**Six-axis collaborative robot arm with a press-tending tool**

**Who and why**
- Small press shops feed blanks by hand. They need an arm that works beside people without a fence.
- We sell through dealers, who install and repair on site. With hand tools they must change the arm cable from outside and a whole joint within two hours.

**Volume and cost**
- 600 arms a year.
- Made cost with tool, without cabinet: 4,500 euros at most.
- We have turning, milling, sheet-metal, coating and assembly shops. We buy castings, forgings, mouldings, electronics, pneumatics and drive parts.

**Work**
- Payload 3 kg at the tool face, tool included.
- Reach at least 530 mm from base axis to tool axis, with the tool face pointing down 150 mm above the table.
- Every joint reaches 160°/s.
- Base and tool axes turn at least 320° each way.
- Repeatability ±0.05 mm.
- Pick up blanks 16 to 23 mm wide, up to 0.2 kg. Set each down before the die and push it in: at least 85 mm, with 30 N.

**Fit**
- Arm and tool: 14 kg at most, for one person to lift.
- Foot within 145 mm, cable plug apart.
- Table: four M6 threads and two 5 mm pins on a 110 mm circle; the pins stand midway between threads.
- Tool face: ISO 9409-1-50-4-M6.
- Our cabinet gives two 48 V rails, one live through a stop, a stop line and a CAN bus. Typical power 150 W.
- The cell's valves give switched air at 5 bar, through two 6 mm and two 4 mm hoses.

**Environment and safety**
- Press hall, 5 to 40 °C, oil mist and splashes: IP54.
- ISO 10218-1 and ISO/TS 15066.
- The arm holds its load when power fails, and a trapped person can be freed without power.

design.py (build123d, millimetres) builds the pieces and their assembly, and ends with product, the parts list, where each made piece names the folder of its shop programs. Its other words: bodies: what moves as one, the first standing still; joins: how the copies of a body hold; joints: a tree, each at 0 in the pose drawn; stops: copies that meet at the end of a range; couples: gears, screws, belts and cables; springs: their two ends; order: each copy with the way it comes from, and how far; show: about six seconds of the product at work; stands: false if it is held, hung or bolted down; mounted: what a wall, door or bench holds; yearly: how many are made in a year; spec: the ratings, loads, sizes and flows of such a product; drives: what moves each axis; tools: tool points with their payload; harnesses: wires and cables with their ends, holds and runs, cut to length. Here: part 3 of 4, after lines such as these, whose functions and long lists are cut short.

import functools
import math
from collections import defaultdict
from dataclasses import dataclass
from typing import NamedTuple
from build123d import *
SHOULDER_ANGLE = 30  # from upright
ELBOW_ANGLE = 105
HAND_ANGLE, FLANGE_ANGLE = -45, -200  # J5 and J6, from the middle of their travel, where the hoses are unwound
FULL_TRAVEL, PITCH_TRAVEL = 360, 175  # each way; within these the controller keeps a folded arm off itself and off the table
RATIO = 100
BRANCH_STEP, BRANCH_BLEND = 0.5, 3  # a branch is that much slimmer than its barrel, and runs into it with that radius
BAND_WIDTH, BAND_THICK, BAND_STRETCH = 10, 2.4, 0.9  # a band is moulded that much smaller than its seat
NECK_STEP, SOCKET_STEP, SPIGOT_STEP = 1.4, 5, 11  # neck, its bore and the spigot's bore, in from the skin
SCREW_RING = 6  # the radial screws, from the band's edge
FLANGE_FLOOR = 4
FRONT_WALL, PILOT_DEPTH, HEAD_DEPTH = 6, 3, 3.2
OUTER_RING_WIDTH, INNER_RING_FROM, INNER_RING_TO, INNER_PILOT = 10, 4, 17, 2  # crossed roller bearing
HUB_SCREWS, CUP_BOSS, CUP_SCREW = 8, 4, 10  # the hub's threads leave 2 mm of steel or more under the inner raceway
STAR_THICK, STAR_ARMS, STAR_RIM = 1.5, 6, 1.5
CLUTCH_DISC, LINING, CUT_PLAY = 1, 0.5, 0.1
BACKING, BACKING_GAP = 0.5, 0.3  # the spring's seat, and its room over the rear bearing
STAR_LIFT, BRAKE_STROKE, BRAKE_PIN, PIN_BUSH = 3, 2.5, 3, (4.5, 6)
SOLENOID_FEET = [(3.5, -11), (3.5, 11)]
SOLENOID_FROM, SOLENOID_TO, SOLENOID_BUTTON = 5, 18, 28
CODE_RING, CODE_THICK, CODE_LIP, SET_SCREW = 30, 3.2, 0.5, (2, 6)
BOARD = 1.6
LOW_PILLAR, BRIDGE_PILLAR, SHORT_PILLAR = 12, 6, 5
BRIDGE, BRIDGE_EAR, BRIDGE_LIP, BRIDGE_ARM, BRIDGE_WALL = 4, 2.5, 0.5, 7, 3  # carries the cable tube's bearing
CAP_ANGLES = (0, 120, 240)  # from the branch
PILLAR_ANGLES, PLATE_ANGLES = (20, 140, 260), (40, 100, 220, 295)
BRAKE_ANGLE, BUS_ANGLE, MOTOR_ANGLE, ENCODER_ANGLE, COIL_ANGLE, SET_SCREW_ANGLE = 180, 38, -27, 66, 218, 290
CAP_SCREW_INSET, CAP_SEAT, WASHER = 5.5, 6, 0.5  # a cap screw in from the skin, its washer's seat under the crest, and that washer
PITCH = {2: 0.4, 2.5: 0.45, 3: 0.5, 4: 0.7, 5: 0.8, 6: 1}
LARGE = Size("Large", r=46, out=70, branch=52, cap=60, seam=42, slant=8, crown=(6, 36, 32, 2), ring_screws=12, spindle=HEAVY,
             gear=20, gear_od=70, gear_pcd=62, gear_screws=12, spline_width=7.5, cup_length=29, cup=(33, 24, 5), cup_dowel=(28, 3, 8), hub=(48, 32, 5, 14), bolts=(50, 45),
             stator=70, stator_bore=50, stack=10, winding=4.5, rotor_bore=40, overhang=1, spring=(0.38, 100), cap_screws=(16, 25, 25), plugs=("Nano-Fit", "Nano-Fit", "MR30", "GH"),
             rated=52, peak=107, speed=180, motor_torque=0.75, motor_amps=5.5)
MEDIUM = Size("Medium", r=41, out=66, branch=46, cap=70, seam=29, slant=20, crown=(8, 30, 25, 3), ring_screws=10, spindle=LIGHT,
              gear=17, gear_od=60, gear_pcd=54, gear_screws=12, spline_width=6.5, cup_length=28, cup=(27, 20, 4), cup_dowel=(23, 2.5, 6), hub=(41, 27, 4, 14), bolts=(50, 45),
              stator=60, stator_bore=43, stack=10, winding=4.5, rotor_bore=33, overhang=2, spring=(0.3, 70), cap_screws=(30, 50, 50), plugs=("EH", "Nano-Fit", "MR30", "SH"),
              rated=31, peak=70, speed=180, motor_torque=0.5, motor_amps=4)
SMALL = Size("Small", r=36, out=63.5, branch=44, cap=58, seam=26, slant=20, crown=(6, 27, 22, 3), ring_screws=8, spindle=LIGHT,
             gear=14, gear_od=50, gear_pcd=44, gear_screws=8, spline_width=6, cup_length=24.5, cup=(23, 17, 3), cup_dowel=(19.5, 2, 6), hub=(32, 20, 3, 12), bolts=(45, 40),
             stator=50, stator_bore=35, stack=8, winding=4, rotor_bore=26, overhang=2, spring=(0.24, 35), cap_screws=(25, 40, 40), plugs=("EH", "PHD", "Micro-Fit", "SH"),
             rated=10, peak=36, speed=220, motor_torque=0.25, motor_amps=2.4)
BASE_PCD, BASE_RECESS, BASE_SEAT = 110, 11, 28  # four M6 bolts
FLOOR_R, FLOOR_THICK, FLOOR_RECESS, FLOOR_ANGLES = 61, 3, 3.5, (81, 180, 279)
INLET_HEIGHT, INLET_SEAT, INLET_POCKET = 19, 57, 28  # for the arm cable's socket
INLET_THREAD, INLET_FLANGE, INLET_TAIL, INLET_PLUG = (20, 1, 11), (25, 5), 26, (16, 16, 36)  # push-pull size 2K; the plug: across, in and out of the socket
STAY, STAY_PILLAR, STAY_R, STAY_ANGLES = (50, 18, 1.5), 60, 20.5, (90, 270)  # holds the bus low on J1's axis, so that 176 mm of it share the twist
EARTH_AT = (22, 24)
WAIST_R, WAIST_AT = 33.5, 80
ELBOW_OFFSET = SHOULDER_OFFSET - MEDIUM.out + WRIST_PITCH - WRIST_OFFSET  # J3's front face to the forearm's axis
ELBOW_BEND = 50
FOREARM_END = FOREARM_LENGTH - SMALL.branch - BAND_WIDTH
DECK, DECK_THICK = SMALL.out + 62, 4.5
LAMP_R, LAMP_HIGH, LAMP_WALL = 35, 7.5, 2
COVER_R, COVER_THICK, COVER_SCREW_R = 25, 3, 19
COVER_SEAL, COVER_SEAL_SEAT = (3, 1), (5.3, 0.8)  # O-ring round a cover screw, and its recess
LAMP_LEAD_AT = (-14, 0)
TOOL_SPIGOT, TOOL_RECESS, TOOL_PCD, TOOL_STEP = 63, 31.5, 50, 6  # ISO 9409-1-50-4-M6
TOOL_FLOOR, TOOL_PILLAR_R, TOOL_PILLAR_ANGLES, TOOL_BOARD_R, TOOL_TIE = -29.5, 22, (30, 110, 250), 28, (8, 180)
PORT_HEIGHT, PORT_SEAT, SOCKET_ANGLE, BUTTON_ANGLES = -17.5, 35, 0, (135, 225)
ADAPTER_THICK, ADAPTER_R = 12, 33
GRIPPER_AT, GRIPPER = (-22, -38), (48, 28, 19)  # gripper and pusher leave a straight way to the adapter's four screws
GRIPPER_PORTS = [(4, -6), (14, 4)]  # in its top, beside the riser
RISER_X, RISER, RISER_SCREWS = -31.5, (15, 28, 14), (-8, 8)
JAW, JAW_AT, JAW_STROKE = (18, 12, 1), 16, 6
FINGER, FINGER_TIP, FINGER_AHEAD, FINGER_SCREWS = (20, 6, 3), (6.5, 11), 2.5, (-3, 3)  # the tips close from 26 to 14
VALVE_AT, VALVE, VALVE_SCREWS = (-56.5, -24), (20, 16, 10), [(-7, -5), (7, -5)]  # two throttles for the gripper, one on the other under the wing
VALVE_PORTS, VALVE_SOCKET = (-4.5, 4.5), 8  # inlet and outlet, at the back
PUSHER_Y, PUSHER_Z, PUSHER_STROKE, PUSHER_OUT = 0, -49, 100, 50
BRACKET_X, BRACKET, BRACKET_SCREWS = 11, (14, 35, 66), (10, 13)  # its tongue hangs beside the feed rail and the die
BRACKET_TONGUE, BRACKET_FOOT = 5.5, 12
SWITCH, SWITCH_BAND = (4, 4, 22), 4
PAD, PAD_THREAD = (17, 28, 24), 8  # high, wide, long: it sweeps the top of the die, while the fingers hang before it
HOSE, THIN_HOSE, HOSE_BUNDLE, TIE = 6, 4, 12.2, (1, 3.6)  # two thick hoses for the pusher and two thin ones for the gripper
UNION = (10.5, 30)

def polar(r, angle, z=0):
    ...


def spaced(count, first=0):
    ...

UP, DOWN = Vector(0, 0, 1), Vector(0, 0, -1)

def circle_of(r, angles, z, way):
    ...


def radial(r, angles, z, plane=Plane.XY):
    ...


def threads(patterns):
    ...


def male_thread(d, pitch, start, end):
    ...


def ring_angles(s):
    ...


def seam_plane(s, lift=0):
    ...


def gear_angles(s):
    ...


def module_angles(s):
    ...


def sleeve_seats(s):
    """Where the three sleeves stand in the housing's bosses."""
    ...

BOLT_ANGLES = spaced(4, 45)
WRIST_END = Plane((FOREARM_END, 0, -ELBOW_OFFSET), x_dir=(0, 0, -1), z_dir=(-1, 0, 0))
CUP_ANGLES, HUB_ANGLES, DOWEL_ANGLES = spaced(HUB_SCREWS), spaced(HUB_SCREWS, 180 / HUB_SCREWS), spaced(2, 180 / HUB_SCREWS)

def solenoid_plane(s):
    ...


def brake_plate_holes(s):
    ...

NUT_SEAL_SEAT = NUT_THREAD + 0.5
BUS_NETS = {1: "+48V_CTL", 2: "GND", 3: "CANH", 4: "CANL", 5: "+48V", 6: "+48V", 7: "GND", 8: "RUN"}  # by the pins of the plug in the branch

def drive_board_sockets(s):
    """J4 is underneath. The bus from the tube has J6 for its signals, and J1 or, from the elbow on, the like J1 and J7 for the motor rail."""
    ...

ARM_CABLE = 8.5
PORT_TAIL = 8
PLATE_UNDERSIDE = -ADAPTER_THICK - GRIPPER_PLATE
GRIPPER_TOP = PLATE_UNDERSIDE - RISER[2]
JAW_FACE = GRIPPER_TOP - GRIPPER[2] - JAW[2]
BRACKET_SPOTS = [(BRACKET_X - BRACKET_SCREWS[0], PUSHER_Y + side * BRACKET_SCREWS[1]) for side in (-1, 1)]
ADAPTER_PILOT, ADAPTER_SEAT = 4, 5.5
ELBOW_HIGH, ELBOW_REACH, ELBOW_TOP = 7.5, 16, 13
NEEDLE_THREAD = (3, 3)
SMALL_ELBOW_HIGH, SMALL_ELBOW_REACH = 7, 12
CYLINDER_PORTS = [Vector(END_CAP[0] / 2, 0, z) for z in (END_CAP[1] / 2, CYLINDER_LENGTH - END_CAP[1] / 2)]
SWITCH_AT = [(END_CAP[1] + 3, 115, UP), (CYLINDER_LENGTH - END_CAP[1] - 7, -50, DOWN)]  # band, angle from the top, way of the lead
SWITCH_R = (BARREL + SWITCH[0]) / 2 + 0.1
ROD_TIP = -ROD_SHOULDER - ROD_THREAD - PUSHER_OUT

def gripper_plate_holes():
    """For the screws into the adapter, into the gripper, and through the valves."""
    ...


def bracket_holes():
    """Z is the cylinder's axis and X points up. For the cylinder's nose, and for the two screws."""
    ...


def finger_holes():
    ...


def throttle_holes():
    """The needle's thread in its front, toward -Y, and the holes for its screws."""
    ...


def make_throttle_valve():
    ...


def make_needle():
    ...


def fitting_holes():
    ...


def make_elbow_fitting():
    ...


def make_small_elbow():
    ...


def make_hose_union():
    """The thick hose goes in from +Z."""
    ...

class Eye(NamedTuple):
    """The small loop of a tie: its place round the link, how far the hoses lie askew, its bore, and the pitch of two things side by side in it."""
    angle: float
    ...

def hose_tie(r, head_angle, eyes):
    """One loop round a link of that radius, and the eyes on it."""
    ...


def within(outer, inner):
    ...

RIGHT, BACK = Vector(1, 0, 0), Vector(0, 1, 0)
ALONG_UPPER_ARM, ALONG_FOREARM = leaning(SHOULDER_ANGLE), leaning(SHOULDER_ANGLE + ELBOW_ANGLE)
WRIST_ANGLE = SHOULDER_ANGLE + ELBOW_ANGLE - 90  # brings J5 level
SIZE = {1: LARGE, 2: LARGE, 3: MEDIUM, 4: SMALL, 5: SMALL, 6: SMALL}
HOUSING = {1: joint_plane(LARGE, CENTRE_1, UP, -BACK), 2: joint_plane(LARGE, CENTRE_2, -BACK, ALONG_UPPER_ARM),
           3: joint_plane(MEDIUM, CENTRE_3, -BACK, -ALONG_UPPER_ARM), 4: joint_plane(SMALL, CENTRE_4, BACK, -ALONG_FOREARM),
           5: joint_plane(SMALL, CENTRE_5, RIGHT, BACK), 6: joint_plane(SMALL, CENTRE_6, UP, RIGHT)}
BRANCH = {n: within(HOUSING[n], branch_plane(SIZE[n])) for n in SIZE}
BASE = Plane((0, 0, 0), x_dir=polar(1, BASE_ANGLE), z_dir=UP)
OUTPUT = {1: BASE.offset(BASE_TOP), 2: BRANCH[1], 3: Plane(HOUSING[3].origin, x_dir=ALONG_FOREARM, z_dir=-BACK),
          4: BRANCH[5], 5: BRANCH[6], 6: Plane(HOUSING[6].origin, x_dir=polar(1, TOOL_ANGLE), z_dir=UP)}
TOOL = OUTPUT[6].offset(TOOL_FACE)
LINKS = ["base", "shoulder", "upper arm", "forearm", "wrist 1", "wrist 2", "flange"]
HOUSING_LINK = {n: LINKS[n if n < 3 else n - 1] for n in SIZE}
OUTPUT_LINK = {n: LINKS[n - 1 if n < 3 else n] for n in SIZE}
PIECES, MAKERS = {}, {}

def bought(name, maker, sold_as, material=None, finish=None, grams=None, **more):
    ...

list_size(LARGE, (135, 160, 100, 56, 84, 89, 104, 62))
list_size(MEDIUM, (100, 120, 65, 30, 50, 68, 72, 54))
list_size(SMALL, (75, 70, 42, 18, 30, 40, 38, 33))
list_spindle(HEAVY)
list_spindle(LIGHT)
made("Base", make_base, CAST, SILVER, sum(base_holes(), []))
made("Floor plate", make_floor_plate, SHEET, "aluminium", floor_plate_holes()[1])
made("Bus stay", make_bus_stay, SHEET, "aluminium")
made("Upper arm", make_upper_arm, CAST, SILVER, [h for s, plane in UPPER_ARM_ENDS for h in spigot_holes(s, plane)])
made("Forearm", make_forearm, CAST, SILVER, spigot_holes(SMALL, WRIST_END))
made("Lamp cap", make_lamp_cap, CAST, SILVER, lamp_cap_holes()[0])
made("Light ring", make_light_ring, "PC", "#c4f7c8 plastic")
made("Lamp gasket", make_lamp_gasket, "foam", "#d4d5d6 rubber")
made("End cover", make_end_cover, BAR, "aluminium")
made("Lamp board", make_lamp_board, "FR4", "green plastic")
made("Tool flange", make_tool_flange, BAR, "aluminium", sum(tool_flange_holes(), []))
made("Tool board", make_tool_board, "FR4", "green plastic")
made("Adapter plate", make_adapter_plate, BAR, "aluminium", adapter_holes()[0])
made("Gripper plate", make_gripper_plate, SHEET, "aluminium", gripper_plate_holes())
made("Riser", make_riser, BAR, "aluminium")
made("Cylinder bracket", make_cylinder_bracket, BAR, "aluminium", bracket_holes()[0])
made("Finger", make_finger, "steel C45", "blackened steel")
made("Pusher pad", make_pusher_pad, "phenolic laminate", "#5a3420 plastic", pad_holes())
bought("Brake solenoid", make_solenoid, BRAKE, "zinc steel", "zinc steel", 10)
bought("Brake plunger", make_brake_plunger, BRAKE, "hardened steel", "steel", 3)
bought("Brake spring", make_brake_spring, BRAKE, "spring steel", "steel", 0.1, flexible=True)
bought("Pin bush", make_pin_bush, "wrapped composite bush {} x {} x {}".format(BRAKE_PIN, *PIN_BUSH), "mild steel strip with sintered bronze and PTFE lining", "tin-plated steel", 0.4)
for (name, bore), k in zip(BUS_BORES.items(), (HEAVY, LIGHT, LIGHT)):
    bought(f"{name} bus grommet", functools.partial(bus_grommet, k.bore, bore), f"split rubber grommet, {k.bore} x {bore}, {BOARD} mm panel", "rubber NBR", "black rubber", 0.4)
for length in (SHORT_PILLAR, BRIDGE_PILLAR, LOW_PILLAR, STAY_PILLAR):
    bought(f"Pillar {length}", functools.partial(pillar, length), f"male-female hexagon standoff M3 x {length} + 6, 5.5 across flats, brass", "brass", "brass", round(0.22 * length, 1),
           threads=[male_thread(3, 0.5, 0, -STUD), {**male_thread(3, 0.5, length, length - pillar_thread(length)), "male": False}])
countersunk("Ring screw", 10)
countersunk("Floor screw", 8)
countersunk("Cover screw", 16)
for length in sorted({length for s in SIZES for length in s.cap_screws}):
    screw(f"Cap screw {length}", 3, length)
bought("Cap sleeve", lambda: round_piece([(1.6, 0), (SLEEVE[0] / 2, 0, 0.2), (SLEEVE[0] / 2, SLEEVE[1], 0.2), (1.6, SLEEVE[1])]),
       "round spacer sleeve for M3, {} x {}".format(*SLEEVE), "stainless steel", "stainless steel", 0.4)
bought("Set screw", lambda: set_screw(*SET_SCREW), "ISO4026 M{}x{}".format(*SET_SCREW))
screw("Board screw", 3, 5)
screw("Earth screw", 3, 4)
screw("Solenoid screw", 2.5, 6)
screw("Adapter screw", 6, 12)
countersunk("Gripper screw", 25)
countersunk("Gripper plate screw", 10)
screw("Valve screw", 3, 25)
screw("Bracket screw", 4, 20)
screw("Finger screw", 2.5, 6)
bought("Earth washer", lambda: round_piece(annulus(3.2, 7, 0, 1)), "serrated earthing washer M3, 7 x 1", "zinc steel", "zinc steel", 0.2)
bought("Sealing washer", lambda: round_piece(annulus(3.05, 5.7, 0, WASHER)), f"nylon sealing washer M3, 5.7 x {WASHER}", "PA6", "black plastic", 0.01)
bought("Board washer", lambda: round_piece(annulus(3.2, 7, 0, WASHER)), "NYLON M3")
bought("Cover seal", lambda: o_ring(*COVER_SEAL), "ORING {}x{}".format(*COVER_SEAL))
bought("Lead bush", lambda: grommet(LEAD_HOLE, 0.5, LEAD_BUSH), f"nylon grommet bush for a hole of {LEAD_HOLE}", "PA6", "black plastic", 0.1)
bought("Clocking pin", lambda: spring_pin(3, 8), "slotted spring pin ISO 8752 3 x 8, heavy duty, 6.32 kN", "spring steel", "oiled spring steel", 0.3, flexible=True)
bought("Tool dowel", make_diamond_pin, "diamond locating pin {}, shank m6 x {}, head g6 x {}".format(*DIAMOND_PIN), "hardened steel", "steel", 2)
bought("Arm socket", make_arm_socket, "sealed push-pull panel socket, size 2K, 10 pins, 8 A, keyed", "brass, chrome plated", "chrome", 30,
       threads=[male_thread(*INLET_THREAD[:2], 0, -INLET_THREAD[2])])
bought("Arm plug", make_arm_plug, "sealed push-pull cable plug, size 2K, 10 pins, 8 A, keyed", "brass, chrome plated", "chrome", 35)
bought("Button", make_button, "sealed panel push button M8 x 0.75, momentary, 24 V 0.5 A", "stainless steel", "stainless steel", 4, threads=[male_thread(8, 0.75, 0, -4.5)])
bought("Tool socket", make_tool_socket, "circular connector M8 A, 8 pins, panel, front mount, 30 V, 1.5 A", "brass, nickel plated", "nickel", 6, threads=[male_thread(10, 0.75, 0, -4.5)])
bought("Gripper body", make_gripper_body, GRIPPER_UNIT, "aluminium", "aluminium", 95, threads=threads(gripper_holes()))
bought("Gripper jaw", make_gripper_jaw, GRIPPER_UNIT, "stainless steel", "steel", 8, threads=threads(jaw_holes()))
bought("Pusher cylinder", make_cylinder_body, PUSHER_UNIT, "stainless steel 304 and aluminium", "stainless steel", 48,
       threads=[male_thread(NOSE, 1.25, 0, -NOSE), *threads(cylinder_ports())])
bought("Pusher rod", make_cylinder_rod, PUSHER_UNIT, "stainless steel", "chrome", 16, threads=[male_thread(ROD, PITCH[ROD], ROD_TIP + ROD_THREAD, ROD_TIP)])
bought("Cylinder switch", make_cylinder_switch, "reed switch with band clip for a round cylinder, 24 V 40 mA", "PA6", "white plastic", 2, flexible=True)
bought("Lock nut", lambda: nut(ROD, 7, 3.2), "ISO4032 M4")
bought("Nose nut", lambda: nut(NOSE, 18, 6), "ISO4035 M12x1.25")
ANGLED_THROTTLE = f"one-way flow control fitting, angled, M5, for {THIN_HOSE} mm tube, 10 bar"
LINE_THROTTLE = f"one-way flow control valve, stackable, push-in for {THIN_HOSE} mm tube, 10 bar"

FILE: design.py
bought("Elbow fitting", make_elbow_fitting, ANGLED_THROTTLE, "brass and pbt", "black plastic", 4, threads=[male_thread(5, 0.8, 0, -4), *threads(fitting_holes())])
bought("Throttle valve", make_throttle_valve, LINE_THROTTLE, "brass and pbt", "#23283c plastic", 8, threads=threads(throttle_holes()))
for needle, unit in (("Fitting needle", ANGLED_THROTTLE), ("Valve needle", LINE_THROTTLE)):
    bought(needle, make_needle, unit, "brass, nickel plated", "nickel", 1.5, threads=[male_thread(NEEDLE_THREAD[0], PITCH[NEEDLE_THREAD[0]], 0, -NEEDLE_THREAD[1])])
bought("Small elbow", make_small_elbow, f"push-in elbow fitting, M5, for {THIN_HOSE} mm tube, 10 bar", "brass, nickel plated", "nickel", 4, threads=[male_thread(5, 0.8, 0, -4)])
bought("Hose union", make_hose_union, f"straight push-in reducing union for {HOSE} and {THIN_HOSE} mm tube, 10 bar", "brass and pbt", "black plastic", 3)

# ---------------------------------------------------------------- copies, in the order of assembly
PLACES, BODIES = defaultdict(list), {link: [] for link in LINKS}
JOINS, JOINTS, COUPLES, DRIVES, STOPS, SPRINGS = [], [], [], [], [], []
IN_JOINT = {n: {} for n in SIZE}


def copy_of(name, plane, body):
    PLACES[name].append(plane.location)
    BODIES.setdefault(body, []).append(f"{name}-{len(PLACES[name])}")
    return BODIES[body][-1]


def fasteners(name, plane, spots, body):
    """A copy at each spot, with its shank along the way in."""
    return [copy_of(name, within(plane, Plane(mouth, z_dir=-way)), body) for mouth, way in spots]


def put(copies, way, travel, **more):
    return {"put": [copies] if isinstance(copies, str) else copies, "from": list(way), "travel": travel, **more}


def group(name, steps, way, travel):
    return [{"group": name, "steps": steps}, put(f"@{name}", way, travel)]

def build_joint(n, travel):
    """Places the pieces of joint n, lists its axis, rotor and brake, and gives the steps that build it on the bench."""
    s, plane, turned, own = SIZE[n], HOUSING[n], OUTPUT[n], IN_JOINT[n]
    k, back, front = s.spindle, plane.z_dir, -plane.z_dir
    fixed, output, rotor, wheel, plunger = HOUSING_LINK[n], OUTPUT_LINK[n], f"J{n} rotor", f"J{n} star wheel", f"J{n} brake"

    def sized(name, body=fixed, z=0):
        own[name] = copy_of(f"{s.name} {name}", (turned if body == output else plane).offset(z), body)
        return own[name]

    def standard(name, z, body=rotor):
        return copy_of(f"{k.name} {name}", plane.offset(z), body)

    def pillars(length, z):
        return [copy_of(f"Pillar {length}", within(plane, Plane(polar(s.pillar_r, a, z), x_dir=polar(1, a), z_dir=UP)), fixed) for a in PILLAR_ANGLES]

    def set_ring(ring, seat, z, body):
        spots = radial(seat / 2 + SET_SCREW[1] - 0.01, [SET_SCREW_ANGLE], z + CODE_THICK / 2, plane)
        return [put(ring, back, 20), put(fasteners("Set screw", Plane.XY, spots, body), -spots[0][1], 12)]

    shaft, magnets, carrier, plate = sized("rotor shaft", rotor), sized("magnet rotor", rotor), sized("motor carrier"), sized("brake plate")
    bearings = [[standard("ball bearing inner ring", z), standard("ball bearing outer ring", z, fixed)] for z in (s.front_bearing, s.plate_from)]
    seal, clip = standard("shaft seal", s.spline_to + 1, fixed), standard("circlip", s.rear_clip)
    cam_nut, tube_seal = standard("seal nut", s.spline_from), standard("tube seal", s.spline_from - NUT_SEAL_SEAT - k.tube_seal[1])
    star, bridge = sized("star wheel", wheel, s.star), sized("tube bridge", z=s.bridge)
    steady = [standard(f"tube bearing {ring} ring", s.bridge + BRIDGE_LIP, body) for ring, body in (("inner", output), ("outer", fixed))]
    discs = [standard("clutch disc", z - CLUTCH_DISC) for z in (s.star - LINING, s.rear_clip)]
    linings = [standard("friction washer", z) for z in (s.star - LINING, s.star + STAR_THICK)]
    lined = [group(f"{side} disc {n}", [{"put": [disc]}, put(lining, way, 5)], back, 15) for side, disc, lining, way in zip(("lower", "upper"), discs, linings, (back, front))]
    flange, liner = sized("output flange", output), fasteners(f"{k.name} flange grommet", turned, [(DOWN * FLANGE_FLOOR, UP)], output)[0]
    hub, tube = sized("output bearing inner ring", output), sized("cable tube", output)
    dowels = fasteners(f"{s.name} cup dowel", turned, circle_of(s.cup_dowel[0] / 2, DOWEL_ANGLES, INNER_RING_TO - s.cup_dowel[2] / 2, DOWN), output)
    motor_ring, output_ring = standard("motor encoder ring", s.motor_ring), standard("output encoder ring", s.output_ring, output)
    brake = within(plane, solenoid_plane(s))
    own["solenoid"], pin, spring = copy_of("Brake solenoid", brake, fixed), copy_of("Brake plunger", brake, plunger), copy_of("Brake spring", brake, fixed)
    bush, guide = fasteners("Lead bush", plane, brake_plate_holes(s)[-1].spots, fixed)[0], copy_of("Pin bush", brake, fixed)
    own["pillars"] = pillars(LOW_PILLAR, s.plate_to)
    rotor_steps = [{"put": [shaft]}, put(magnets, back, 50), put(bearings[0], front, 30), put(bearings[1], back, 30)]
    motor_steps = [
        {"put": [carrier]}, put(seal, front, 15), put([sized("stator"), sized("stator windings")], back, 35), *group(f"rotor {n}", rotor_steps, back, 60),
        *group(f"brake plate {n}", [{"put": [plate]}, put(guide, back, 10)], back, 35),
        put(fasteners(f"{k.name} plate screw", plane, circle_of(s.pillar_r, PLATE_ANGLES, s.plate_to, DOWN), fixed), back, 20),
        put(bush, back, 10), put(sized("wave generator", rotor), front, 20), *group(f"seal nut {n}", [{"put": [cam_nut]}, put(tube_seal, front, 10)], front, 10),
        put(standard("backing washer", s.spring_seat), back, 15), put(sized("wave spring", rotor, s.spring_seat + BACKING), back, 15), *lined[0], put(star, back, 15), *lined[1],
        put(clip, back, 15), *set_ring(motor_ring, k.end, s.motor_ring, rotor),
        put([own["solenoid"], pin, spring], back, 20), put(fasteners("Solenoid screw", brake, [((*foot, 1), DOWN) for foot in SOLENOID_FEET], fixed), back, 30)]
    gear_steps = [
        {"put": [sized("output bearing outer ring"), hub]}, put(dowels, back, 10), put(tube, back, 20), put(sized("flexspline", output), back, 100),
        put(fasteners(f"{s.name} cup screw", turned, circle_of(s.cup[1] / 2, CUP_ANGLES, INNER_RING_TO + CUP_BOSS, DOWN), output), back, 45),
        put(sized("gear case"), back, 100), put(sized("circular spline"), back, 80), *group(f"motor {n}", motor_steps, back, 90),
        put(fasteners(f"{s.name} module screw", plane, circle_of(s.gear_pcd / 2, module_angles(s), FRONT_WALL, UP), fixed), front, 55),
        put(own["pillars"], back, 25), put(sized("encoder board", z=s.encoder_board), back, 25), *set_ring(output_ring, k.tube, s.output_ring, output),
        put(pillars(BRIDGE_PILLAR, s.encoder_board + BOARD), back, 25), *group(f"bridge {n}", [{"put": [bridge]}, put(steady, back, 10)], back, 15),
        put(pillars(SHORT_PILLAR, s.bridge + BRIDGE_EAR), back, 15), put(sized("drive board", z=s.drive_board), back, 15),
        put(fasteners("Board screw", plane, circle_of(s.pillar_r, PILLAR_ANGLES, s.drive_board + BOARD, DOWN), fixed), back, 15)]
    steps = [{"put": [sized("housing")]}, *group(f"drive {n}", gear_steps, back, 130),
             put(fasteners(f"{s.name} gear screw", plane, circle_of(s.gear_pcd / 2, gear_angles(s), HEAD_DEPTH, UP), fixed), front, 60),
             put(flange, front, 15), put(liner, front, 20),
             put(fasteners(f"{s.name} flange screw", turned, circle_of(s.hub[1] / 2, HUB_ANGLES, -FLANGE_FLOOR, UP), output), front, 30)]

    JOINS.extend([[magnets, shaft, "glue"], [own["stator"], carrier, "glue"], [seal, carrier, "press"], [tube_seal, cam_nut, "press"], [tube, hub, "press"],
                  [bush, plate, "glue"], [liner, flange, "glue"], [guide, plate, "press"], [bearings[1][1], plate, "glue"], [steady[1], bridge, "glue"],
                  *[[inner, shaft, "press"] for inner, _ in bearings], *[[key, hub, "press"] for key in dowels], [clip, shaft, "snap"],
                  *[[lining, disc, "glue"] for lining, disc in zip(linings, discs)]])
    hinge = {"type": "hinge", "at": list(plane.offset(FRONT_WALL + OUTER_RING_WIDTH / 2).origin), "axis": list(back)}
    JOINTS.extend([{"name": f"J{n}", "on": LINKS[n - 1], "moves": LINKS[n], **hinge, "range": travel},
                   {"name": rotor, "on": fixed, "moves": rotor, **hinge, "at": list(plane.offset(s.stack_from).origin)},
                   {"name": wheel, "on": rotor, "moves": wheel, **hinge, "at": list(plane.offset(s.star + STAR_THICK / 2).origin), "holds_by": [linings[0], star]},
                   {"name": plunger, "type": "slide", "on": fixed, "moves": plunger, "at": list(brake.origin), "axis": list(back), "range": [0, BRAKE_STROKE]}])
    STOPS.extend([{"joint": plunger, "at": 0, "between": [pin, plate]}, {"joint": plunger, "at": BRAKE_STROKE, "between": [pin, own["solenoid"]]}])
    SPRINGS.append({"copy": spring, "from": [fixed, list(brake.offset(SOLENOID_TO).origin)], "to": [plunger, list(brake.offset(SOLENOID_BUTTON).origin)]})
    COUPLES.append({"follows": rotor, "drive": f"J{n}", "ratio": RATIO if fixed == LINKS[n] else -RATIO, "between": [own["wave generator"], own["flexspline"]], "unit": True})
    DRIVES.append({"joint": f"J{n}", "by": [own["stator"], magnets], "rated": s.rated, "peak": s.peak, "speed": s.speed, "brake": True})
    return steps


def couple(s, plane, body, neck):
    """The steps that pin and screw a spigot in its neck, and pull the band over the heads."""
    steps = []
    for name, r, angles in (("Clocking pin", s.r - NECK_STEP - 8.2, [0]), ("Ring screw", s.r - NECK_STEP - 0.19, ring_angles(s))):
        for mouth, way in radial(r, angles, -SCREW_RING, plane):
            steps.append(put(fasteners(name, Plane.XY, [(mouth, way)], body), -way, 12))
    cover = copy_of(f"{s.name} band", plane, body)
    JOINS.extend([[steps[0]["put"][0], neck, "press"], [cover, neck, "press"]])  # the band grips by its own stretch
    return [*steps, {"put": [cover], "in_place": "opened"}]  # a closed ring: it waits stretched on the link and is slid into its seat


def close_joint(n):
    s, plane, body = SIZE[n], HOUSING[n], HOUSING_LINK[n]
    seal = copy_of(f"{s.name} cap gasket", within(plane, seam_plane(s)), body)
    IN_JOINT[n]["cap"] = copy_of("Lamp cap" if n == 6 else f"{s.name} cap", plane, body)
    sleeves = fasteners("Cap sleeve", plane, [(seat, DOWN) for seat in sleeve_seats(s)], body)
    seats = circle_of(s.boss_r, CAP_ANGLES, s.top - CAP_SEAT, DOWN)
    washers = fasteners("Sealing washer", plane, seats, body)
    screws = [fasteners(f"Cap screw {length}", plane.offset(WASHER), [seat], body)[0] for seat, length in zip(seats, s.cap_screws)]
    JOINS.extend([sleeve, IN_JOINT[n]["housing"], "glue"] for sleeve in sleeves)
    JOINS.append([seal, IN_JOINT[n]["housing"], "glue"])  # closed-cell foam with a self-adhesive back
    return [put(sleeves, plane.z_dir, 40), put(seal, plane.z_dir, 55), put(IN_JOINT[n]["cap"], plane.z_dir, 55), put(washers, plane.z_dir, 20), put(screws, plane.z_dir, 60)]


def build_lamp():
    deck, body = HOUSING[6].offset(DECK), HOUSING_LINK[6]
    one = lambda name, z: put(copy_of(name, deck.offset(z), body), UP, 15)
    three = lambda name, z: put(fasteners(name, deck, circle_of(COVER_SCREW_R, CAP_ANGLES, z, DOWN), body), UP, 25)
    JOINS.append(["Lamp gasket-1", "Lamp cap-1", "glue"])
    return [one("Lamp gasket", 0), three("Board washer", 0), one("Lamp board", WASHER), one("Light ring", 0),
            three("Cover seal", LAMP_HIGH - COVER_SEAL_SEAT[1] / 2), one("End cover", LAMP_HIGH), three("Cover screw", LAMP_HIGH + COVER_THICK)]


def build_flange():
    plane, body = OUTPUT[6], LINKS[6]
    on_pillars = lambda z: circle_of(TOOL_PILLAR_R, TOOL_PILLAR_ANGLES, z, DOWN)
    steps = [{"put": [copy_of("Tool flange", plane, body)]}, put(fasteners(f"Pillar {SHORT_PILLAR}", plane, on_pillars(TOOL_FLOOR), body), UP, 40),
             put(copy_of("Tool board", plane.offset(TOOL_FLOOR + SHORT_PILLAR), body), UP, 30), put(fasteners("Board screw", plane, on_pillars(TOOL_FLOOR + SHORT_PILLAR + BOARD), body), UP, 30)]
    for name, angle in (("Tool socket", SOCKET_ANGLE), *(("Button", angle) for angle in BUTTON_ANGLES)):
        spot = radial(PORT_SEAT, [angle], PORT_HEIGHT, plane)
        steps.append(put(fasteners(name, Plane.XY, spot, body), -spot[0][1], 15))
    return steps


def build_base():
    body, inlet = LINKS[0], radial(INLET_SEAT, [0], INLET_HEIGHT, BASE)
    return [{"put": [copy_of("Base", BASE, body)]}, put(fasteners("Arm socket", Plane.XY, inlet, body), BASE.x_dir, 40)]


def plug_in():
    (plug,) = fasteners("Arm plug", Plane.XY, radial(INLET_SEAT, [0], INLET_HEIGHT, BASE), LINKS[0])
    JOINS.append([plug, "Arm socket-1", "snap"])
    return put(plug, BASE.x_dir, 25)


STAY_PLANE = OUTPUT[1].offset(-FLANGE_FLOOR - STAY_PILLAR - STAY[2])
BUS_HOLDS = {}


def hang_stay():
    body, ends = LINKS[0], lambda z: circle_of(STAY_R, STAY_ANGLES, z, UP)
    return [put(fasteners(f"Pillar {STAY_PILLAR}", OUTPUT[1], ends(-FLANGE_FLOOR), body), DOWN, 15), put(copy_of("Bus stay", STAY_PLANE, body), DOWN, 10),
            put(fasteners("Board screw", STAY_PLANE, ends(0), body), DOWN, 10)]


def grip_bus(kind, n=0):
    """The grommet in the drive board of joint n, or in the stay. It goes in once the bus is through, with the joint in the middle of its travel."""
    panel, plane, body = (IN_JOINT[n]["drive board"], HOUSING[n].offset(SIZE[n].drive_board), HOUSING_LINK[n]) if n else ("Bus stay-1", STAY_PLANE, LINKS[0])
    ring = copy_of(f"{kind} bus grommet", plane, body)
    BUS_HOLDS[n] = {f"grommet {n}": {"by": ring, "at": list(plane.offset(BOARD / 2).origin), "along": list(plane.z_dir), "after": ring}}
    JOINS.append([ring, panel, "press"])
    return {"put": [ring], "in_place": "opened"}


def close_base():
    body, earth, floor = LINKS[0], Vector(*EARTH_AT, FLOOR_RECESS), BASE.offset(FLOOR_RECESS - FLOOR_THICK)
    plate = [{"put": [copy_of("Floor plate", floor, body)]}, put(fasteners("Earth washer", BASE, [(earth, DOWN)], body), UP, 5),
             put(fasteners("Earth screw", BASE, [(earth + UP, DOWN)], body), UP, 10)]
    return [*group("floor", plate, DOWN, 20), put(fasteners("Floor screw", floor, circle_of(BASE_PCD / 2, FLOOR_ANGLES, 0.09, UP), body), DOWN, 15)]


CYLINDER = within(TOOL, Plane((BRACKET_X, PUSHER_Y, PUSHER_Z), x_dir=UP, z_dir=RIGHT))
GRIPPER_PLANE = within(TOOL, Plane((*GRIPPER_AT, GRIPPER_TOP)))
GRIPPER_ELBOWS = [within(GRIPPER_PLANE, Plane((*port, 0), x_dir=BACK, z_dir=UP)) for port in GRIPPER_PORTS]
VALVES = [within(TOOL, Plane((*VALVE_AT, PLATE_UNDERSIDE - (k + 0.5) * VALVE[2]))) for k in range(2)]
FITTINGS = [within(CYLINDER, Plane(port, x_dir=way, z_dir=RIGHT)) for port, way in zip(CYLINDER_PORTS, (UP, DOWN))]
SWITCHES = [within(CYLINDER, Plane((0, 0, z), x_dir=polar(1, angle), z_dir=way)) for z, angle, way in SWITCH_AT]


def build_tool():
    body, along = LINKS[6], TOOL.x_dir
    plate, pin = copy_of("Adapter plate", TOOL, body), copy_of("Tool dowel", within(TOOL, Plane((TOOL_PCD / 2, 0, 0))), body)
    hand, barrel, rod = copy_of("Gripper body", GRIPPER_PLANE, body), copy_of("Pusher cylinder", CYLINDER, body), copy_of("Pusher rod", CYLINDER, "pusher")
    jaws, finger_steps = [], []
    for name, side in (("left jaw", -1), ("right jaw", 1)):
        plane = within(TOOL, Plane((GRIPPER_AT[0] + side * JAW_AT, GRIPPER_AT[1], JAW_FACE), x_dir=BACK, z_dir=DOWN))
        finger = within(plane, Plane((-FINGER_AHEAD, 0, 0)))
        jaws.append(copy_of("Gripper jaw", plane, name))
        finger_steps += [put(copy_of("Finger", finger, name), DOWN, 10), put(fasteners("Finger screw", finger, finger_holes()[0].spots, name), DOWN, 25)]
        JOINTS.append({"name": name, "type": "slide", "on": body, "moves": name, "at": list(plane.origin), "axis": list(-side * along), "range": [0, JAW_STROKE]})
        STOPS.extend({"joint": name, "at": end, "between": [jaws[-1], hand]} for end in (0, JAW_STROKE))
        DRIVES.append({"joint": name, "by": [hand, jaws[-1]], "rated": 48, "peak": 48, "speed": 60})
    JOINTS.append({"name": "pusher", "type": "slide", "on": body, "moves": "pusher", "at": list(CYLINDER.origin), "axis": list(along), "range": [PUSHER_OUT - PUSHER_STROKE, PUSHER_OUT]})
    STOPS.extend({"joint": "pusher", "at": end, "between": [rod, barrel]} for end in JOINTS[-1]["range"])
    DRIVES.append({"joint": "pusher", "by": [barrel, rod], "rated": 39, "peak": 39, "speed": 300})
    switches = [copy_of("Cylinder switch", plane, body) for plane in SWITCHES]
    throttles = [put([copy_of("Elbow fitting", plane, body), copy_of("Fitting needle", plane.offset(ELBOW_TOP), body)], UP, 30) for plane in FITTINGS]
    JOINS.extend([[pin, plate, "press"], *([switch, barrel, "clamp"] for switch in switches)])  # the pin is m6 in H7, and captive between two blind holes
    pusher = [put(copy_of("Cylinder bracket", CYLINDER, body), DOWN, 20),
              put(fasteners("Bracket screw", TOOL, [((x, y, -ADAPTER_THICK - BRACKET_FOOT), UP) for x, y in BRACKET_SPOTS], body), DOWN, 46),
              *group("pusher", [{"put": [barrel, rod]}, *throttles, {"put": switches, "in_place": "opened"}], along, 100),
              put(fasteners("Nose nut", CYLINDER, bracket_holes()[0][0].spots, body), -along, 90),
              *(put(copy_of(name, CYLINDER.offset(ROD_TIP + PAD_THREAD), "pusher"), -along, 20) for name in ("Lock nut", "Pusher pad"))]
    underside, (to_adapter, to_gripper, to_valves) = TOOL.offset(PLATE_UNDERSIDE), gripper_plate_holes()
    valves = [[copy_of("Throttle valve", plane, body), copy_of("Valve needle", within(plane, Plane((0, -VALVE[1] / 2, 0), z_dir=-BACK)), body)] for plane in VALVES]
    gripper = [{"put": [hand, *jaws]}, *finger_steps, *(put(copy_of("Small elbow", plane, body), UP, 10) for plane in GRIPPER_ELBOWS),
               put(copy_of("Riser", within(underside, Plane((RISER_X, GRIPPER_AT[1], 0))), body), UP, 20), put(copy_of("Gripper plate", underside, body), UP, 10),
               put(fasteners("Gripper screw", underside, to_gripper.spots, body), UP, 30), *(put(valve, -along, 30) for valve in valves),
               put(fasteners("Valve screw", underside.offset(-len(VALVES) * VALVE[2]), to_valves.spots, body), DOWN, 30)]
    return [*group("adapter", [{"put": [plate]}, put(pin, UP, 15)], DOWN, 20),
            put(fasteners("Adapter screw", TOOL, circle_of(TOOL_PCD / 2, BOLT_ANGLES, -ADAPTER_SEAT, UP), body), DOWN, 25), *pusher,
            *group("gripper", gripper, -TOOL.y_dir, 60), put(fasteners("Gripper plate screw", underside, to_adapter.spots, body), DOWN, 45)]


# The link, the copy that the tie goes round, its place, the radius there, the angle of its head, and its eyes
HOSE_TIES = {
    "Base": ("base", "Large band-1", OUTPUT[1].offset(-BAND_WIDTH / 2), LARGE.r, -180, {"base in": Eye(-138, -54), "base out": Eye(-232, -80)}),
    "Shoulder": ("shoulder", "Large band-2", BRANCH[1].offset(-BAND_WIDTH / 2), LARGE.r, 40, {"shoulder": Eye(95, 122)}),
    "Arm root": ("upper arm", "Large band-3", BRANCH[2].offset(-BAND_WIDTH / 2), LARGE.r, 130, {"arm root": Eye(-118, 75)}),
    "Upper arm": ("upper arm", "Upper arm-1", BRANCH[2].offset(52), 35, -95, {"upper arm": Eye(-49, 22)}),
    "Waist": ("upper arm", "Upper arm-1", BRANCH[2].offset(63), 34, -80, {"waist": Eye(-42, 30)}),
    "Elbow": ("upper arm", "Medium housing-1", HOUSING[3].offset(3), MEDIUM.r, -60, {"elbow": Eye(102, 6)}),
    "Forearm": ("forearm", "Forearm-1", within(OUTPUT[3], WRIST_END.offset(FOREARM_END - 68)), 33, 90, {"forearm": Eye(38, 38)}),
    "Wrist": ("wrist 1", "Small band-2", BRANCH[5].offset(-BAND_WIDTH / 2), SMALL.r, 105, {"wrist in": Eye(56, 188), "wrist out": Eye(140, 35)}),
    "Hand": ("wrist 2", "Small band-3", BRANCH[6].offset(-2.5), SMALL.r, 140, {"thin pair": Eye(92, 71, 2 * THIN_HOSE)}),
    "Neck": ("wrist 2", "Small housing-3", BRANCH[6].offset(-13), SMALL.r - BRANCH_STEP, 20, {"neck": Eye(-40, 98), "thick pair": Eye(92, 76, 2 * HOSE)}),
    "Flange": ("flange", "Tool flange-1", OUTPUT[6].offset(-32), SMALL.r, -18, {"flange": Eye(147, 12, 2 * THIN_HOSE)}),
    "Union": ("flange", "Tool flange-1", OUTPUT[6].offset(-27), SMALL.r, -5, {"unions": Eye(28, 58, UNION[0], UNION[0] + 0.1)})}
EYES = {hold: (f"{name} hose tie-1", within(plane, eye.plane(r))) for name, (_, _, plane, r, _, eyes) in HOSE_TIES.items() for hold, eye in eyes.items()}
UNION_TIE, UNION_EYE = EYES.pop("unions")
UNIONS = [within(UNION_EYE, Plane((0, side * (UNION[0] + 0.1) / 2, 0))) for side in (-1, 1)]


def tie_hoses():
    """A tie on each side of every axis. The last holds the two unions at which the pusher's own thin hoses begin."""
    steps = []
    for name, (link, copy, plane, r, head_angle, eyes) in HOSE_TIES.items():
        bought(f"{name} hose tie", functools.partial(hose_tie, r, head_angle, list(eyes.values())), "cable tie 370 x 3.6, with a short one for each eye", "PA6", "white plastic",
               1 + 0.3 * len(eyes), flexible=True)
        tie = copy_of(f"{name} hose tie", plane, link)
        JOINS.append([tie, copy, "tie"])
        steps.append({"put": [tie], "in_place": "tied"})
    unions = [copy_of("Hose union", plane, LINKS[6]) for plane in UNIONS]
    JOINS.extend([UNION_TIE, union, "tie"] for union in unions)
    return steps + [put(union, UNION_EYE.z_dir, 20) for union in unions]


def about(middle, half):
    return [middle - half, middle + half]


ORDER = [
    *build_base(),
    *group("J1", build_joint(1, about(0, FULL_TRAVEL)) + hang_stay(), UP, 80), *couple(LARGE, OUTPUT[1], LINKS[0], "Base-1"), grip_bus("Arm"), grip_bus("Arm", 1),
    *group("J2", build_joint(2, about(-SHOULDER_ANGLE, PITCH_TRAVEL)), -BACK, 20), *couple(LARGE, BRANCH[1], LINKS[1], IN_JOINT[1]["housing"]), grip_bus("Arm", 2),
    put(copy_of("Upper arm", BRANCH[2], LINKS[2]), ALONG_UPPER_ARM, 20), *couple(LARGE, BRANCH[2], LINKS[2], IN_JOINT[2]["housing"]),
    *group("J3", build_joint(3, about(-ELBOW_ANGLE, PITCH_TRAVEL)), ALONG_UPPER_ARM, 20), *couple(MEDIUM, BRANCH[3], LINKS[2], IN_JOINT[3]["housing"]),
    put(copy_of("Forearm", OUTPUT[3], LINKS[3]), BACK, 20), *couple(MEDIUM, OUTPUT[3], LINKS[3], "Forearm-1"),
    *group("J4", build_joint(4, about(-WRIST_ANGLE, PITCH_TRAVEL)), ALONG_FOREARM, 20), *couple(SMALL, BRANCH[4], LINKS[3], IN_JOINT[4]["housing"]), grip_bus("Wrist", 3),
    *group("J5", build_joint(5, about(-HAND_ANGLE, FULL_TRAVEL)), -BACK, 20), *couple(SMALL, BRANCH[5], LINKS[4], IN_JOINT[5]["housing"]), grip_bus("Wrist", 4),
    *group("J6", build_joint(6, about(-FLANGE_ANGLE, FULL_TRAVEL)), -RIGHT, 20), *couple(SMALL, BRANCH[6], LINKS[5], IN_JOINT[6]["housing"]), grip_bus("Wrist", 5),
    *group("tool flange", build_flange(), DOWN, 20), *couple(SMALL, OUTPUT[6], LINKS[6], "Tool flange-1"), grip_bus("Tool", 6),
    *[step for n in SIZE for step in close_joint(n)], *build_lamp(), *close_base(), plug_in(), *build_tool(), *tie_hoses()]

# ---------------------------------------------------------------- wiring
# The cabinet holds the 48 V supply, the fuses and the two-channel stop circuit, and gives the arm two rails and one line:
#   +48V, for the motors' bridges alone: fused 10 A slow, about 12 A for moments. It is precharged through a resistor, and its braking resistor,
#     on the arm's side of the stop contacts, holds it under 54 V. It has two wires and two contacts each way; a slow 4 A fuse on J3's board guards those of the wrist.
#   +48V_CTL, for all else: 1 A, fused 1.25 A. It stays on through every stop, so controllers, encoders, CAN, lamp and tool stay alive.
#   RUN, 48 V and 2 mA through stop contacts of its own: on each drive it switches the supply of gate drivers and brake coil, whatever the controller does.
#   A stop is of category 1: the drives ramp down under power (0.2 s from full speed with full load), and drop the pins at rest.
#     After 0.5 s the stop circuit's timers cut +48V and RUN. If the mains fails, the supply's buffer carries +48V_CTL and RUN for that time.
#   All three and the CAN pair run from the base's socket through the six drive boards; the tool board, which ends the bus, gets +48V_CTL and CAN.
# On each drive board, from +48V_CTL: 12 V 0.6 A (lamp; behind RUN's switch, gate drivers and brake), 5 V 0.6 A (encoders) and 3.3 V (controller).
#   Motor: its bridge, socket J3; 5.5, 4 or 2.4 A at rated torque, and 11, 9 or 6 A for the seconds of a peak, on 117, 94 or 47 uF beside the ceramics.
#   Both encoders: socket J4. Brake: its switch, socket J5, 0.13 A. Lamp: socket J8, 0.12 A.
# On the tool board, from +48V_CTL: 3.3 V (controller, and the two buttons on J3 and J4) and, from a converter of its own that the controller switches, 24 V 1 A.
#   Through a resettable fuse the tool socket (J2) gets 0.6 A of it; its two outputs protect themselves, and its two inputs read the pusher's switches.
# Air, 5 bar, from valves of the cell: four hoses outside the links. Two go through unions to the pusher's ends, and two through throttles to the gripper.
HARNESSES = []
BUS_COLOURS = {"+48V_CTL": "orange", "GND": "black", "CANH": "yellow", "CANL": "green", "+48V": "red", "RUN": "white"}
# Gauge and amps for each pin
ARM_BUS = ((26, 1), (22, 5.25), (26, 0.05), (26, 0.05), (22, 4.75), (22, 4.75), (22, 5.25), (26, 0.01))
WRIST_BUS = ((28, 0.7), (26, 2.25), (28, 0.05), (28, 0.05), (26, 1.9), (26, 1.9), (26, 2.25), (28, 0.01))
LAST_BUS = ((28, 0.5), (28, 1.4), (28, 0.05), (28, 0.05), (28, 1.15), (28, 1.15), (28, 1.4), (28, 0.01))  # finer, for J5's full turns: it feeds one motor
TOOL_BUS = ((28, 0.4), (28, 0.4), (28, 0.05), (28, 0.05))
SIDE_LEAD = {LARGE: 35, MEDIUM: 35, SMALL: 32}  # free lengths
MIDDLE_LEADS = {LARGE: {"J1": 26, "J6": 24}, **dict.fromkeys((MEDIUM, SMALL), {"J1": 26, "J7": 26, "J6": 29})}
TOOL_LEAD = 5.8
JOINT_LEADS = {LARGE: (53, 21, 31), MEDIUM: (49, 21, 28), SMALL: (47, 21, 25)}  # motor, encoders, brake
MOTOR_WIRE = {LARGE: 18, MEDIUM: 20, SMALL: 22}


def spot(plane, *point):
    return [round(v, 2) for v in plane.from_local_coords(Vector(*point))]


def heading(plane, *way):
    return [round(v, 3) for v in (plane.from_local_coords(Vector(*way)) - plane.origin).normalized()]


def socket(n, ref, **more):
    return {"board": IN_JOINT[n]["drive board"], "ref": ref, **more}


def leads(copy, plane, at, out, row, pitch):
    return {"on": copy, "by": "lead", "at": spot(plane, at), "out": heading(plane, out), "row": heading(plane, row), "pitch": pitch}


def harness(name, after, start, way, end, wires, holds=None, cover=None):
    """Pin for pin between two ends. Wires: net, size and colour, amps."""
    HARNESSES.append({"name": name, "after": after, "ends": {"a": start, "b": end}, "holds": holds or {},
                      "runs": [{"via": ["a", *way, "b"], **({"cover": cover} if cover else {})}],
                      "wires": [[net, f"a.{k + 1}", f"b.{k + 1}", kind, amps] for k, (net, kind, amps) in enumerate(wires)]})


def fine_wires(nets, colours, amps, gauge=30):
    return [(net, f"AWG{gauge} {colour} silicone", amps) for net, colour in zip(nets.split(), colours.split())]


def wire_joint(n, motor, encoder, brake):
    """The three leads inside a drive, with their free lengths."""
    s, plane, own = SIZE[n], HOUSING[n], IN_JOINT[n]
    board, notch = own["drive board"], lambda angle, inset: spot(plane, polar(s.board_r - inset, angle, s.drive_board - 1))
    coil_end = polar(s.lead_r + 1, MOTOR_ANGLE, s.stack_to + s.winding)
    stator = {**leads(own["stator windings"], plane, coil_end, polar(0.3, MOTOR_ANGLE, 1), polar(1, MOTOR_ANGLE + 90), 2), "pins": {str(k + 1): spot(plane, coil_end + polar(1.2, a)) for k, a in enumerate(spaced(3))}}
    harness(f"J{n} motor", board, stator, [motor, spot(plane, polar(s.lead_r + 4.5, MOTOR_ANGLE, s.plate_to + 1)),
                                           spot(plane, polar(s.board_r - 2.5, MOTOR_ANGLE, s.plate_to + 8)), notch(MOTOR_ANGLE - 2, 3)], socket(n, "J3", fitted_in_place=True),
            fine_wires("U V W", "red white blue", s.motor_amps, MOTOR_WIRE[s]))
    harness(f"J{n} encoders", board, {"board": own["encoder board"], "ref": "J1"}, [encoder, spot(plane, polar(s.board_r - 3, ENCODER_ANGLE, s.bridge + 1))], socket(n, "J4"),
            fine_wires("+5V GND MA SLO", "red black yellow white", 0.12))
    harness(f"J{n} brake", board, leads(own["solenoid"], within(plane, solenoid_plane(s)), (0, 7, SOLENOID_TO - 2), BACK, RIGHT, 1.25),
            [brake, notch(COIL_ANGLE + 1, 3.5)], socket(n, "J5"), fine_wires("+12V_RUN BRAKE", "red black", 0.13, 28))


def bus_wires(sizes):
    return [(net, f"AWG{gauge} {BUS_COLOURS[net]} silicone", amps) for net, (gauge, amps) in zip(BUS_NETS.values(), sizes)]


def up_tube(n):
    """From under the output flange through the cable tube to the drive board."""
    return [*(spot(HOUSING[n], 0, 0, z) for z in (-FLANGE_FLOOR - 3, 10, SIZE[n].stack_from)), f"grommet {n}"]


def in_branch(n):
    s = SIZE[n]
    return spot(HOUSING[n], polar(s.board_r + 7, PILLAR_ANGLES[0], s.plate_to - 1))


def pillar_tie(n):
    """On the pillar that stands in the branch's opening."""
    s, plane = SIZE[n], within(HOUSING[n], Plane.XY.rotated((0, 0, PILLAR_ANGLES[0])))
    return {f"pillar tie {n}": {"tie": IN_JOINT[n]["pillars"][0], "at": spot(plane, s.pillar_r + 0.5, 5.3 if s is SMALL else 6, s.encoder_board - 4),
                               "along": heading(plane, -0.5, 0.35, 0.8)}}


def bus_notch(n):
    s = SIZE[n]
    return spot(HOUSING[n], polar(s.board_r - 3.5, BUS_ANGLE, s.drive_board - 1))


def from_side(n):
    return [SIDE_LEAD[SIZE[n]], bus_notch(n), f"pillar tie {n}"]


def bus_tail(name, after, start, runs, holds, n, band, sizes):
    """Made and tested whole, and fitted at its start on the bench. As the coupling closes, the small plugs of its other end go up the cable tube of joint n one by one."""
    s, wires = SIZE[n], []
    refs = ["J6"] if sizes is TOOL_BUS else MIDDLE_LEADS[s]
    pins = [(net, f"{ref}.{k + 1}") for ref in refs for k, net in enumerate(drive_board_sockets(s)[ref].nets)]
    for k, (net, kind, amps) in enumerate(bus_wires(sizes)):
        _, pin = pins.pop([own for own, _ in pins].index(net))
        wires.append([net + ">+48V_WRIST" * (s is MEDIUM and net == "+48V"), f"a.{k + 1}", pin, kind, amps])
    *fixed, twisting = runs
    HARNESSES.append({"name": name, "after": after, "ends": {"a": start, **{ref: socket(n, ref, after=band) for ref in refs}}, "holds": holds | BUS_HOLDS[n],
                      "runs": [*fixed, {"via": [*twisting, *up_tube(n)], "cover": "braid"}, *([f"grommet {n}", MIDDLE_LEADS[s][ref], arch(n, ref), ref] for ref in refs)],
                      "wires": wires})
    return HARNESSES[-1]


def arch(n, ref):
    """The top of the bow from the grommet to that socket."""
    s = SIZE[n]
    return spot(HOUSING[n], drive_board_sockets(s)[ref].mouth.normalized() * 6 + UP * (s.drive_board + BOARD + 7))


def wire_bus():
    """Six sections; each that crosses an axis twists along it inside the cable tube, between a tie and a grommet."""
    forearm = [spot(OUTPUT[3], x, 0, z) for x, z in ((FOREARM_END - 20, -ELBOW_OFFSET), (ELBOW_BEND, -ELBOW_OFFSET), (15, 15 - ELBOW_OFFSET), (0, -20))]
    for name, own, n, band, length, way, sizes in (("Bus J1 to J2", 1, 2, "Large band-2", 160, [], ARM_BUS), ("Bus J3 to J4", 4, 3, "Small band-1", 385, forearm, WRIST_BUS),
                                                   ("Bus J4 to J5", 5, 4, "Small band-2", 145, [], WRIST_BUS), ("Bus J5 to J6", 6, 5, "Small band-3", 145, [], LAST_BUS)):
        runs = [["a", *from_side(own)], [f"pillar tie {own}", length, in_branch(own), *way]]
        bus_tail(name, IN_JOINT[own]["output flange"], socket(own, "J2"), runs, pillar_tie(own), n, band, sizes)
    harness("Bus J2 to J3", "Upper arm-1", socket(2, "J2"), [*from_side(2), 250, in_branch(2), spot(BRANCH[2], -20, 0, WAIST_AT), in_branch(3), *from_side(3)[::-1]],
            socket(3, "J2", after="Medium band-1"), bus_wires(ARM_BUS), pillar_tie(2) | pillar_tie(3), "ties")  # long enough to be tied while J3 is held off the arm
    tie = {"tie": "Tool board-1", "at": spot(OUTPUT[6], polar(*TOOL_TIE, TOOL_FLOOR + SHORT_PILLAR + BOARD + 2.2)), "along": heading(OUTPUT[6], polar(1, TOOL_TIE[1]))}
    bus_tail("Bus J6 to tool", "Tool board-1", {"board": "Tool board-1", "ref": "J1"}, [["a", TOOL_LEAD, "tool tie"], ["tool tie", 130]], {"tool tie": tie}, 6, "Small band-4", TOOL_BUS)

def wire_wrist():
    """Lamp, tool socket and buttons."""
    harness("Lamp", "Lamp board-1", socket(6, "J8", after="Small band-4"), [31, spot(HOUSING[6], LAMP_LEAD_AT[0] - 1, 0, DECK - 2)], {"board": "Lamp board-1", "ref": "J1"},
            fine_wires("+12V GND RED GREEN BLUE", "white black red green blue", 0.12))
    tail = lambda copy, angle, pitch: leads(copy, OUTPUT[6], polar(PORT_SEAT - PORT_TAIL, angle, PORT_HEIGHT), polar(-1, angle), polar(1, angle + 90), pitch)
    harness("Tool socket", "Tool socket-1", tail("Tool socket-1", SOCKET_ANGLE, 0.9), [20], {"board": "Tool board-1", "ref": "J2"},
            fine_wires("+24V DI1 DI2 DO1 DO2 AI GND GND", "red blue green yellow pink brown white grey", 0.6))
    for k, (angle, net) in enumerate(zip(BUTTON_ANGLES, ("FREE", "POINT"))):
        harness(f"Button {k + 1}", f"Button-{k + 1}", tail(f"Button-{k + 1}", angle, 1.5), [28], {"board": "Tool board-1", "ref": f"J{k + 3}"}, fine_wires(f"{net} GND", "white black", 0.01))


def wire_arm_cable():
    """It plugs into the base from outside. From the socket the earth wire goes to its own screw, and the bus up through J1."""
    cores = [*((net, BUS_COLOURS[net], amps) for net, _, amps in bus_wires(ARM_BUS)), ("PE", "green-yellow", 0)]
    plug = {"on": "Arm socket-1", "drawn": "Arm plug-1", "by": "push-pull 10", "amps": 8, "out": heading(BASE, RIGHT),
            "at": spot(BASE, INLET_SEAT + INLET_FLANGE[1] + INLET_PLUG[2], 0, INLET_HEIGHT)}
    HARNESSES.append({
        "name": "Arm cable", "after": "Arm plug-1", "ends": {"cabinet": {"by": "open", "at": [200, 180, 7], "out": [-0.8, -0.6, 0]}, "plug": plug},
        "runs": [["cabinet", 190, [160, 156, 8], [110, 134, 10], [66, 112, 15], "plug"]],
        "cables": [{"kind": "9x0.53 screened grey cable", "d": ARM_CABLE, "from": "cabinet", "to": "plug",
                    "cores": [[net, str(k + 1), str(k + 1), colour, amps] for k, (net, colour, amps) in enumerate(cores)]}]})
    tail = Vector(INLET_SEAT - INLET_TAIL, 0, INLET_HEIGHT)
    cups = {str(k + 1): spot(BASE, tail + Vector(0, 3, 0).rotate(Axis.X, angle)) for k, angle in enumerate(spaced(len(cores)))}
    start = {"on": "Arm socket-1", "by": "solder", "at": spot(BASE, tail), "out": heading(BASE, -RIGHT), "pins": cups}
    runs = [["a", 110, spot(BASE, 14, -8, 26), spot(BASE, -14, -9, 24), spot(BASE, -26, 12, 12), spot(BASE, -10, EARTH_AT[1], 6), "pe"],
            ["a", 43, spot(BASE, 8, 0, 7), "grommet 0"], ["grommet 0", 176]]
    inside = bus_tail("Bus base to J1", "Large band-1", start, runs, BUS_HOLDS[0], 1, "Large band-1", ARM_BUS)
    inside["ends"]["pe"] = {"on": "Earth screw-1", "by": "ring M3", "at": spot(BASE, *EARTH_AT, FLOOR_RECESS), "out": heading(BASE, -RIGHT), "row": list(UP)}
    inside["wires"].append(["PE", f"a.{len(cores)}", "pe.1", "AWG20 green-yellow silicone"])


def at_tool(*points):
    return [spot(TOOL, *point) for point in points]


def wire_switches():
    """The pusher's two end switches go to the inputs of the tool socket."""
    ends = {f"switch {k + 1}": leads(f"Cylinder switch-{k + 1}", plane, (SWITCH_R, 0, SWITCH[2] - SWITCH_BAND / 2), UP, BACK, 1) for k, plane in enumerate(SWITCHES)}
    plug = {"on": "Tool socket-1", "by": "M8 8", "at": spot(OUTPUT[6], PORT_SEAT + 3, 0, PORT_HEIGHT), "out": heading(OUTPUT[6], RIGHT), "exit": list(DOWN)}
    HARNESSES.append({
        "name": "Pusher switches", "ends": {"plug": plug, **ends},
        "runs": [["plug", 104, *at_tool((62, -3, -10), (76, -8, -36)), "switch 1"], ["plug", 104, *at_tool((66, 2, -14), (90, 5, -36)), "switch 2"]],
        "cables": [{"kind": "2x0.14 white cable", "d": 2.7, "from": "plug", "to": name, "cores": [["+24V", "1", "1", "brown", 0.01], [f"DI{k + 1}", str(k + 2), "2", "blue", 0.01]]}
                   for k, name in enumerate(ends)]})


def push_in(name, planes, at, out):
    """The same socket on each copy of a fitting."""
    return [{"on": f"{name}-{k + 1}", "by": "fitting", "at": spot(plane, at), "out": heading(plane, out)} for k, plane in enumerate(planes)]


def valve_sockets(x):
    return push_in("Throttle valve", VALVES, (x, VALVE[1] / 2 + VALVE_SOCKET, 0), BACK)


def lay_hoses():
    """Four hoses from the cell to the tool. Each axis has a free length of its own, between two ties, that lasts for its whole travel."""
    thick = dict(zip(("pusher out", "pusher in"), push_in("Hose union", UNIONS, (0, 0, UNION[1] / 2), UP)))
    thin = dict(zip(("jaws shut", "jaws open"), valve_sockets(VALVE_PORTS[0])))
    narrow_loop = at_tool((26, -54, 61), (8, -50, 24), (-26, -32, 3), (-52, 4, 0), (-56, 40, 11), (-35, 66, 30), (5, 60, 38))
    wide_loop = at_tool((42, -67, 60), (30, -94, 32), (-9, -114, 26), (-50, -110, 29), (-72, -75, 48), (-66, -31, 64), (-47, 4, 50))
    HARNESSES.append({
        "name": "Air", "ends": {"valves": {"by": "open", "at": [-150, -412, 40], "out": [-0.3, 0.38, 0.87]}, **thick, **thin},
        "holds": {hold: {"by": tie, "at": list(eye.origin), "along": list(eye.z_dir)} for hold, (tie, eye) in EYES.items()},
        "runs": [{"via": ["valves", 508, [-150, -365, 85], [-115, -315, 95], [-70, -270, 75], [-30, -230, 45], [15, -185, 25], [40, -135, 15], [50, -75, 35], "base in"], "cover": "ties"},
                 ["base in", 94, [-30, -48, 84], "base out"],
                 ["base out", 577, [-75, 70, 110], [-115, 115, 195], [-125, 75, 275], [-110, -5, 295], [-75, -75, 230], "shoulder"],  # J1
                 ["shoulder", 400, [-50, -10, 90], [-55, 40, 85], [-55, 70, 140], [-55, 15, 185], [-55, -35, 185], "arm root"],  # J2
                 ["arm root", 88, "upper arm", 12.3, "waist", 276, [-86, -186, 294], [-81, -201, 345], [-83, -175, 394], [-87, -123, 402], "elbow"],
                 ["elbow", 202, [-90, -31, 399], [-107, 7, 402], [-139, 25, 394], [-173, 28, 367], "forearm"],  # J3
                 ["forearm", 338, [-210, 80, 265], [-240, 90, 190], [-265, 20, 155], "wrist in"],  # J4
                 ["wrist in", 102, [-270, -95, 165], [-301, -91, 164], "wrist out"],
                 ["wrist out", 430, [-330, 5, 200], [-345, 65, 195], [-390, 75, 140], [-395, 5, 140], [-375, -35, 180], "neck"],  # J5
                 ["neck", 106, [-364, -115, 250], [-365, -148, 233], "thick pair"], ["neck", 105, [-360, -118, 249], [-357, -146, 233], "thin pair"],
                 ["thick pair", 340, *narrow_loop, "pusher out"], ["thick pair", 352, *narrow_loop, "pusher in"], ["thin pair", 360, *wide_loop, "flange"],  # J6
                 ["flange", 67, *at_tool((-30, 40, -10)), "jaws shut"], ["flange", 77, *at_tool((-30, 40, -20)), "jaws open"]],
        "cables": [{"kind": "blue PU hose", "d": d, "from": "valves", "to": line} for lines, d in ((thick, HOSE), (thin, THIN_HOSE)) for line in lines]})


def lay_tool_hoses():
    """From the unions to the pusher's two ends, and from the throttles to the gripper."""
    starts = push_in("Hose union", UNIONS, (0, 0, -UNION[1] / 2), DOWN) + valve_sockets(VALVE_PORTS[1])
    ends = push_in("Small elbow", GRIPPER_ELBOWS, (SMALL_ELBOW_REACH, 0, SMALL_ELBOW_HIGH), RIGHT) + push_in("Elbow fitting", FITTINGS, (ELBOW_REACH, 0, ELBOW_HIGH), RIGHT)
    ways = {"Pusher out": (120, (68, -13, -14), (101, -6, -32)), "Pusher in": (84, (61, -7, -10), (62, -6, -32)), "Jaws shut": (82, (-28, 10, -22)), "Jaws open": (79, (-32, 6, -29), (-18, -10, -24))}
    for (name, (length, *way)), start, end in zip(ways.items(), starts, reversed(ends)):
        HARNESSES.append({"name": f"{name} hose", "ends": {"a": start, "b": end}, "runs": [["a", length, *at_tool(*way), "b"]],
                          "cables": [{"kind": "white PU hose", "d": THIN_HOSE, "from": "a", "to": "b"}]})


for n in SIZE:
    wire_joint(n, *JOINT_LEADS[SIZE[n]])
wire_arm_cable()
wire_bus()
wire_wrist()
wire_switches()
lay_hoses()
lay_tool_hoses()


def placed(name):
    piece = MAKERS[name]()
    return [place * piece for place in PLACES[name]]


if __name__ == "__main__":
    assembly = Compound(children=[
        *placed("Base"),  # Base
        *placed("Arm socket"),  # Arm socket
        *placed("Arm plug"),  # Arm plug
        *placed("Pillar 60"),  # Pillar 60
        *placed("Bus stay"),  # Bus stay
        *placed("Large rotor shaft"),  # Large rotor shaft
        *placed("Large magnet rotor"),  # Large magnet rotor
        *placed("Large motor carrier"),  # Large motor carrier
        *placed("Large brake plate"),  # Large brake plate
        *placed("Large ball bearing inner ring"),  # Large ball bearing inner ring
        *placed("Large ball bearing outer ring"),  # Large ball bearing outer ring
        *placed("Large shaft seal"),  # Large shaft seal
        *placed("Large circlip"),  # Large circlip
        *placed("Large seal nut"),  # Large seal nut
        *placed("Large tube seal"),  # Large tube seal
        *placed("Large star wheel"),  # Large star wheel
        *placed("Large tube bridge"),  # Large tube bridge
        *placed("Large tube bearing inner ring"),  # Large tube bearing inner ring
        *placed("Large tube bearing outer ring"),  # Large tube bearing outer ring
        *placed("Large wave spring"),  # Large wave spring
        *placed("Large clutch disc"),  # Large clutch disc
        *placed("Large output flange"),  # Large output flange
        *placed("Large flange grommet"),  # Large flange grommet
        *placed("Large output bearing inner ring"),  # Large output bearing inner ring
        *placed("Large cable tube"),  # Large cable tube
        *placed("Arm bus grommet"),  # Arm bus grommet
        *placed("Large cup dowel"),  # Large cup dowel
        *placed("Large motor encoder ring"),  # Large motor encoder ring
        *placed("Large output encoder ring"),  # Large output encoder ring
        *placed("Brake solenoid"),  # Brake solenoid
        *placed("Brake plunger"),  # Brake plunger
        *placed("Brake spring"),  # Brake spring
        *placed("Lead bush"),  # Lead bush
        *placed("Pin bush"),  # Pin bush
        *placed("Pillar 12"),  # Pillar 12
        *placed("Pillar 6"),  # Pillar 6
        *placed("Large stator"),  # Large stator
        *placed("Large stator windings"),  # Large stator windings
        *placed("Large plate screw"),  # Large plate screw
        *placed("Large wave generator"),  # Large wave generator
        *placed("Large friction washer"),  # Large friction washer
        *placed("Large backing washer"),  # Large backing washer
        *placed("Set screw"),  # Set screw
        *placed("Solenoid screw"),  # Solenoid screw
        *placed("Large output bearing outer ring"),  # Large output bearing outer ring
        *placed("Large flexspline"),  # Large flexspline
        *placed("Large cup screw"),  # Large cup screw
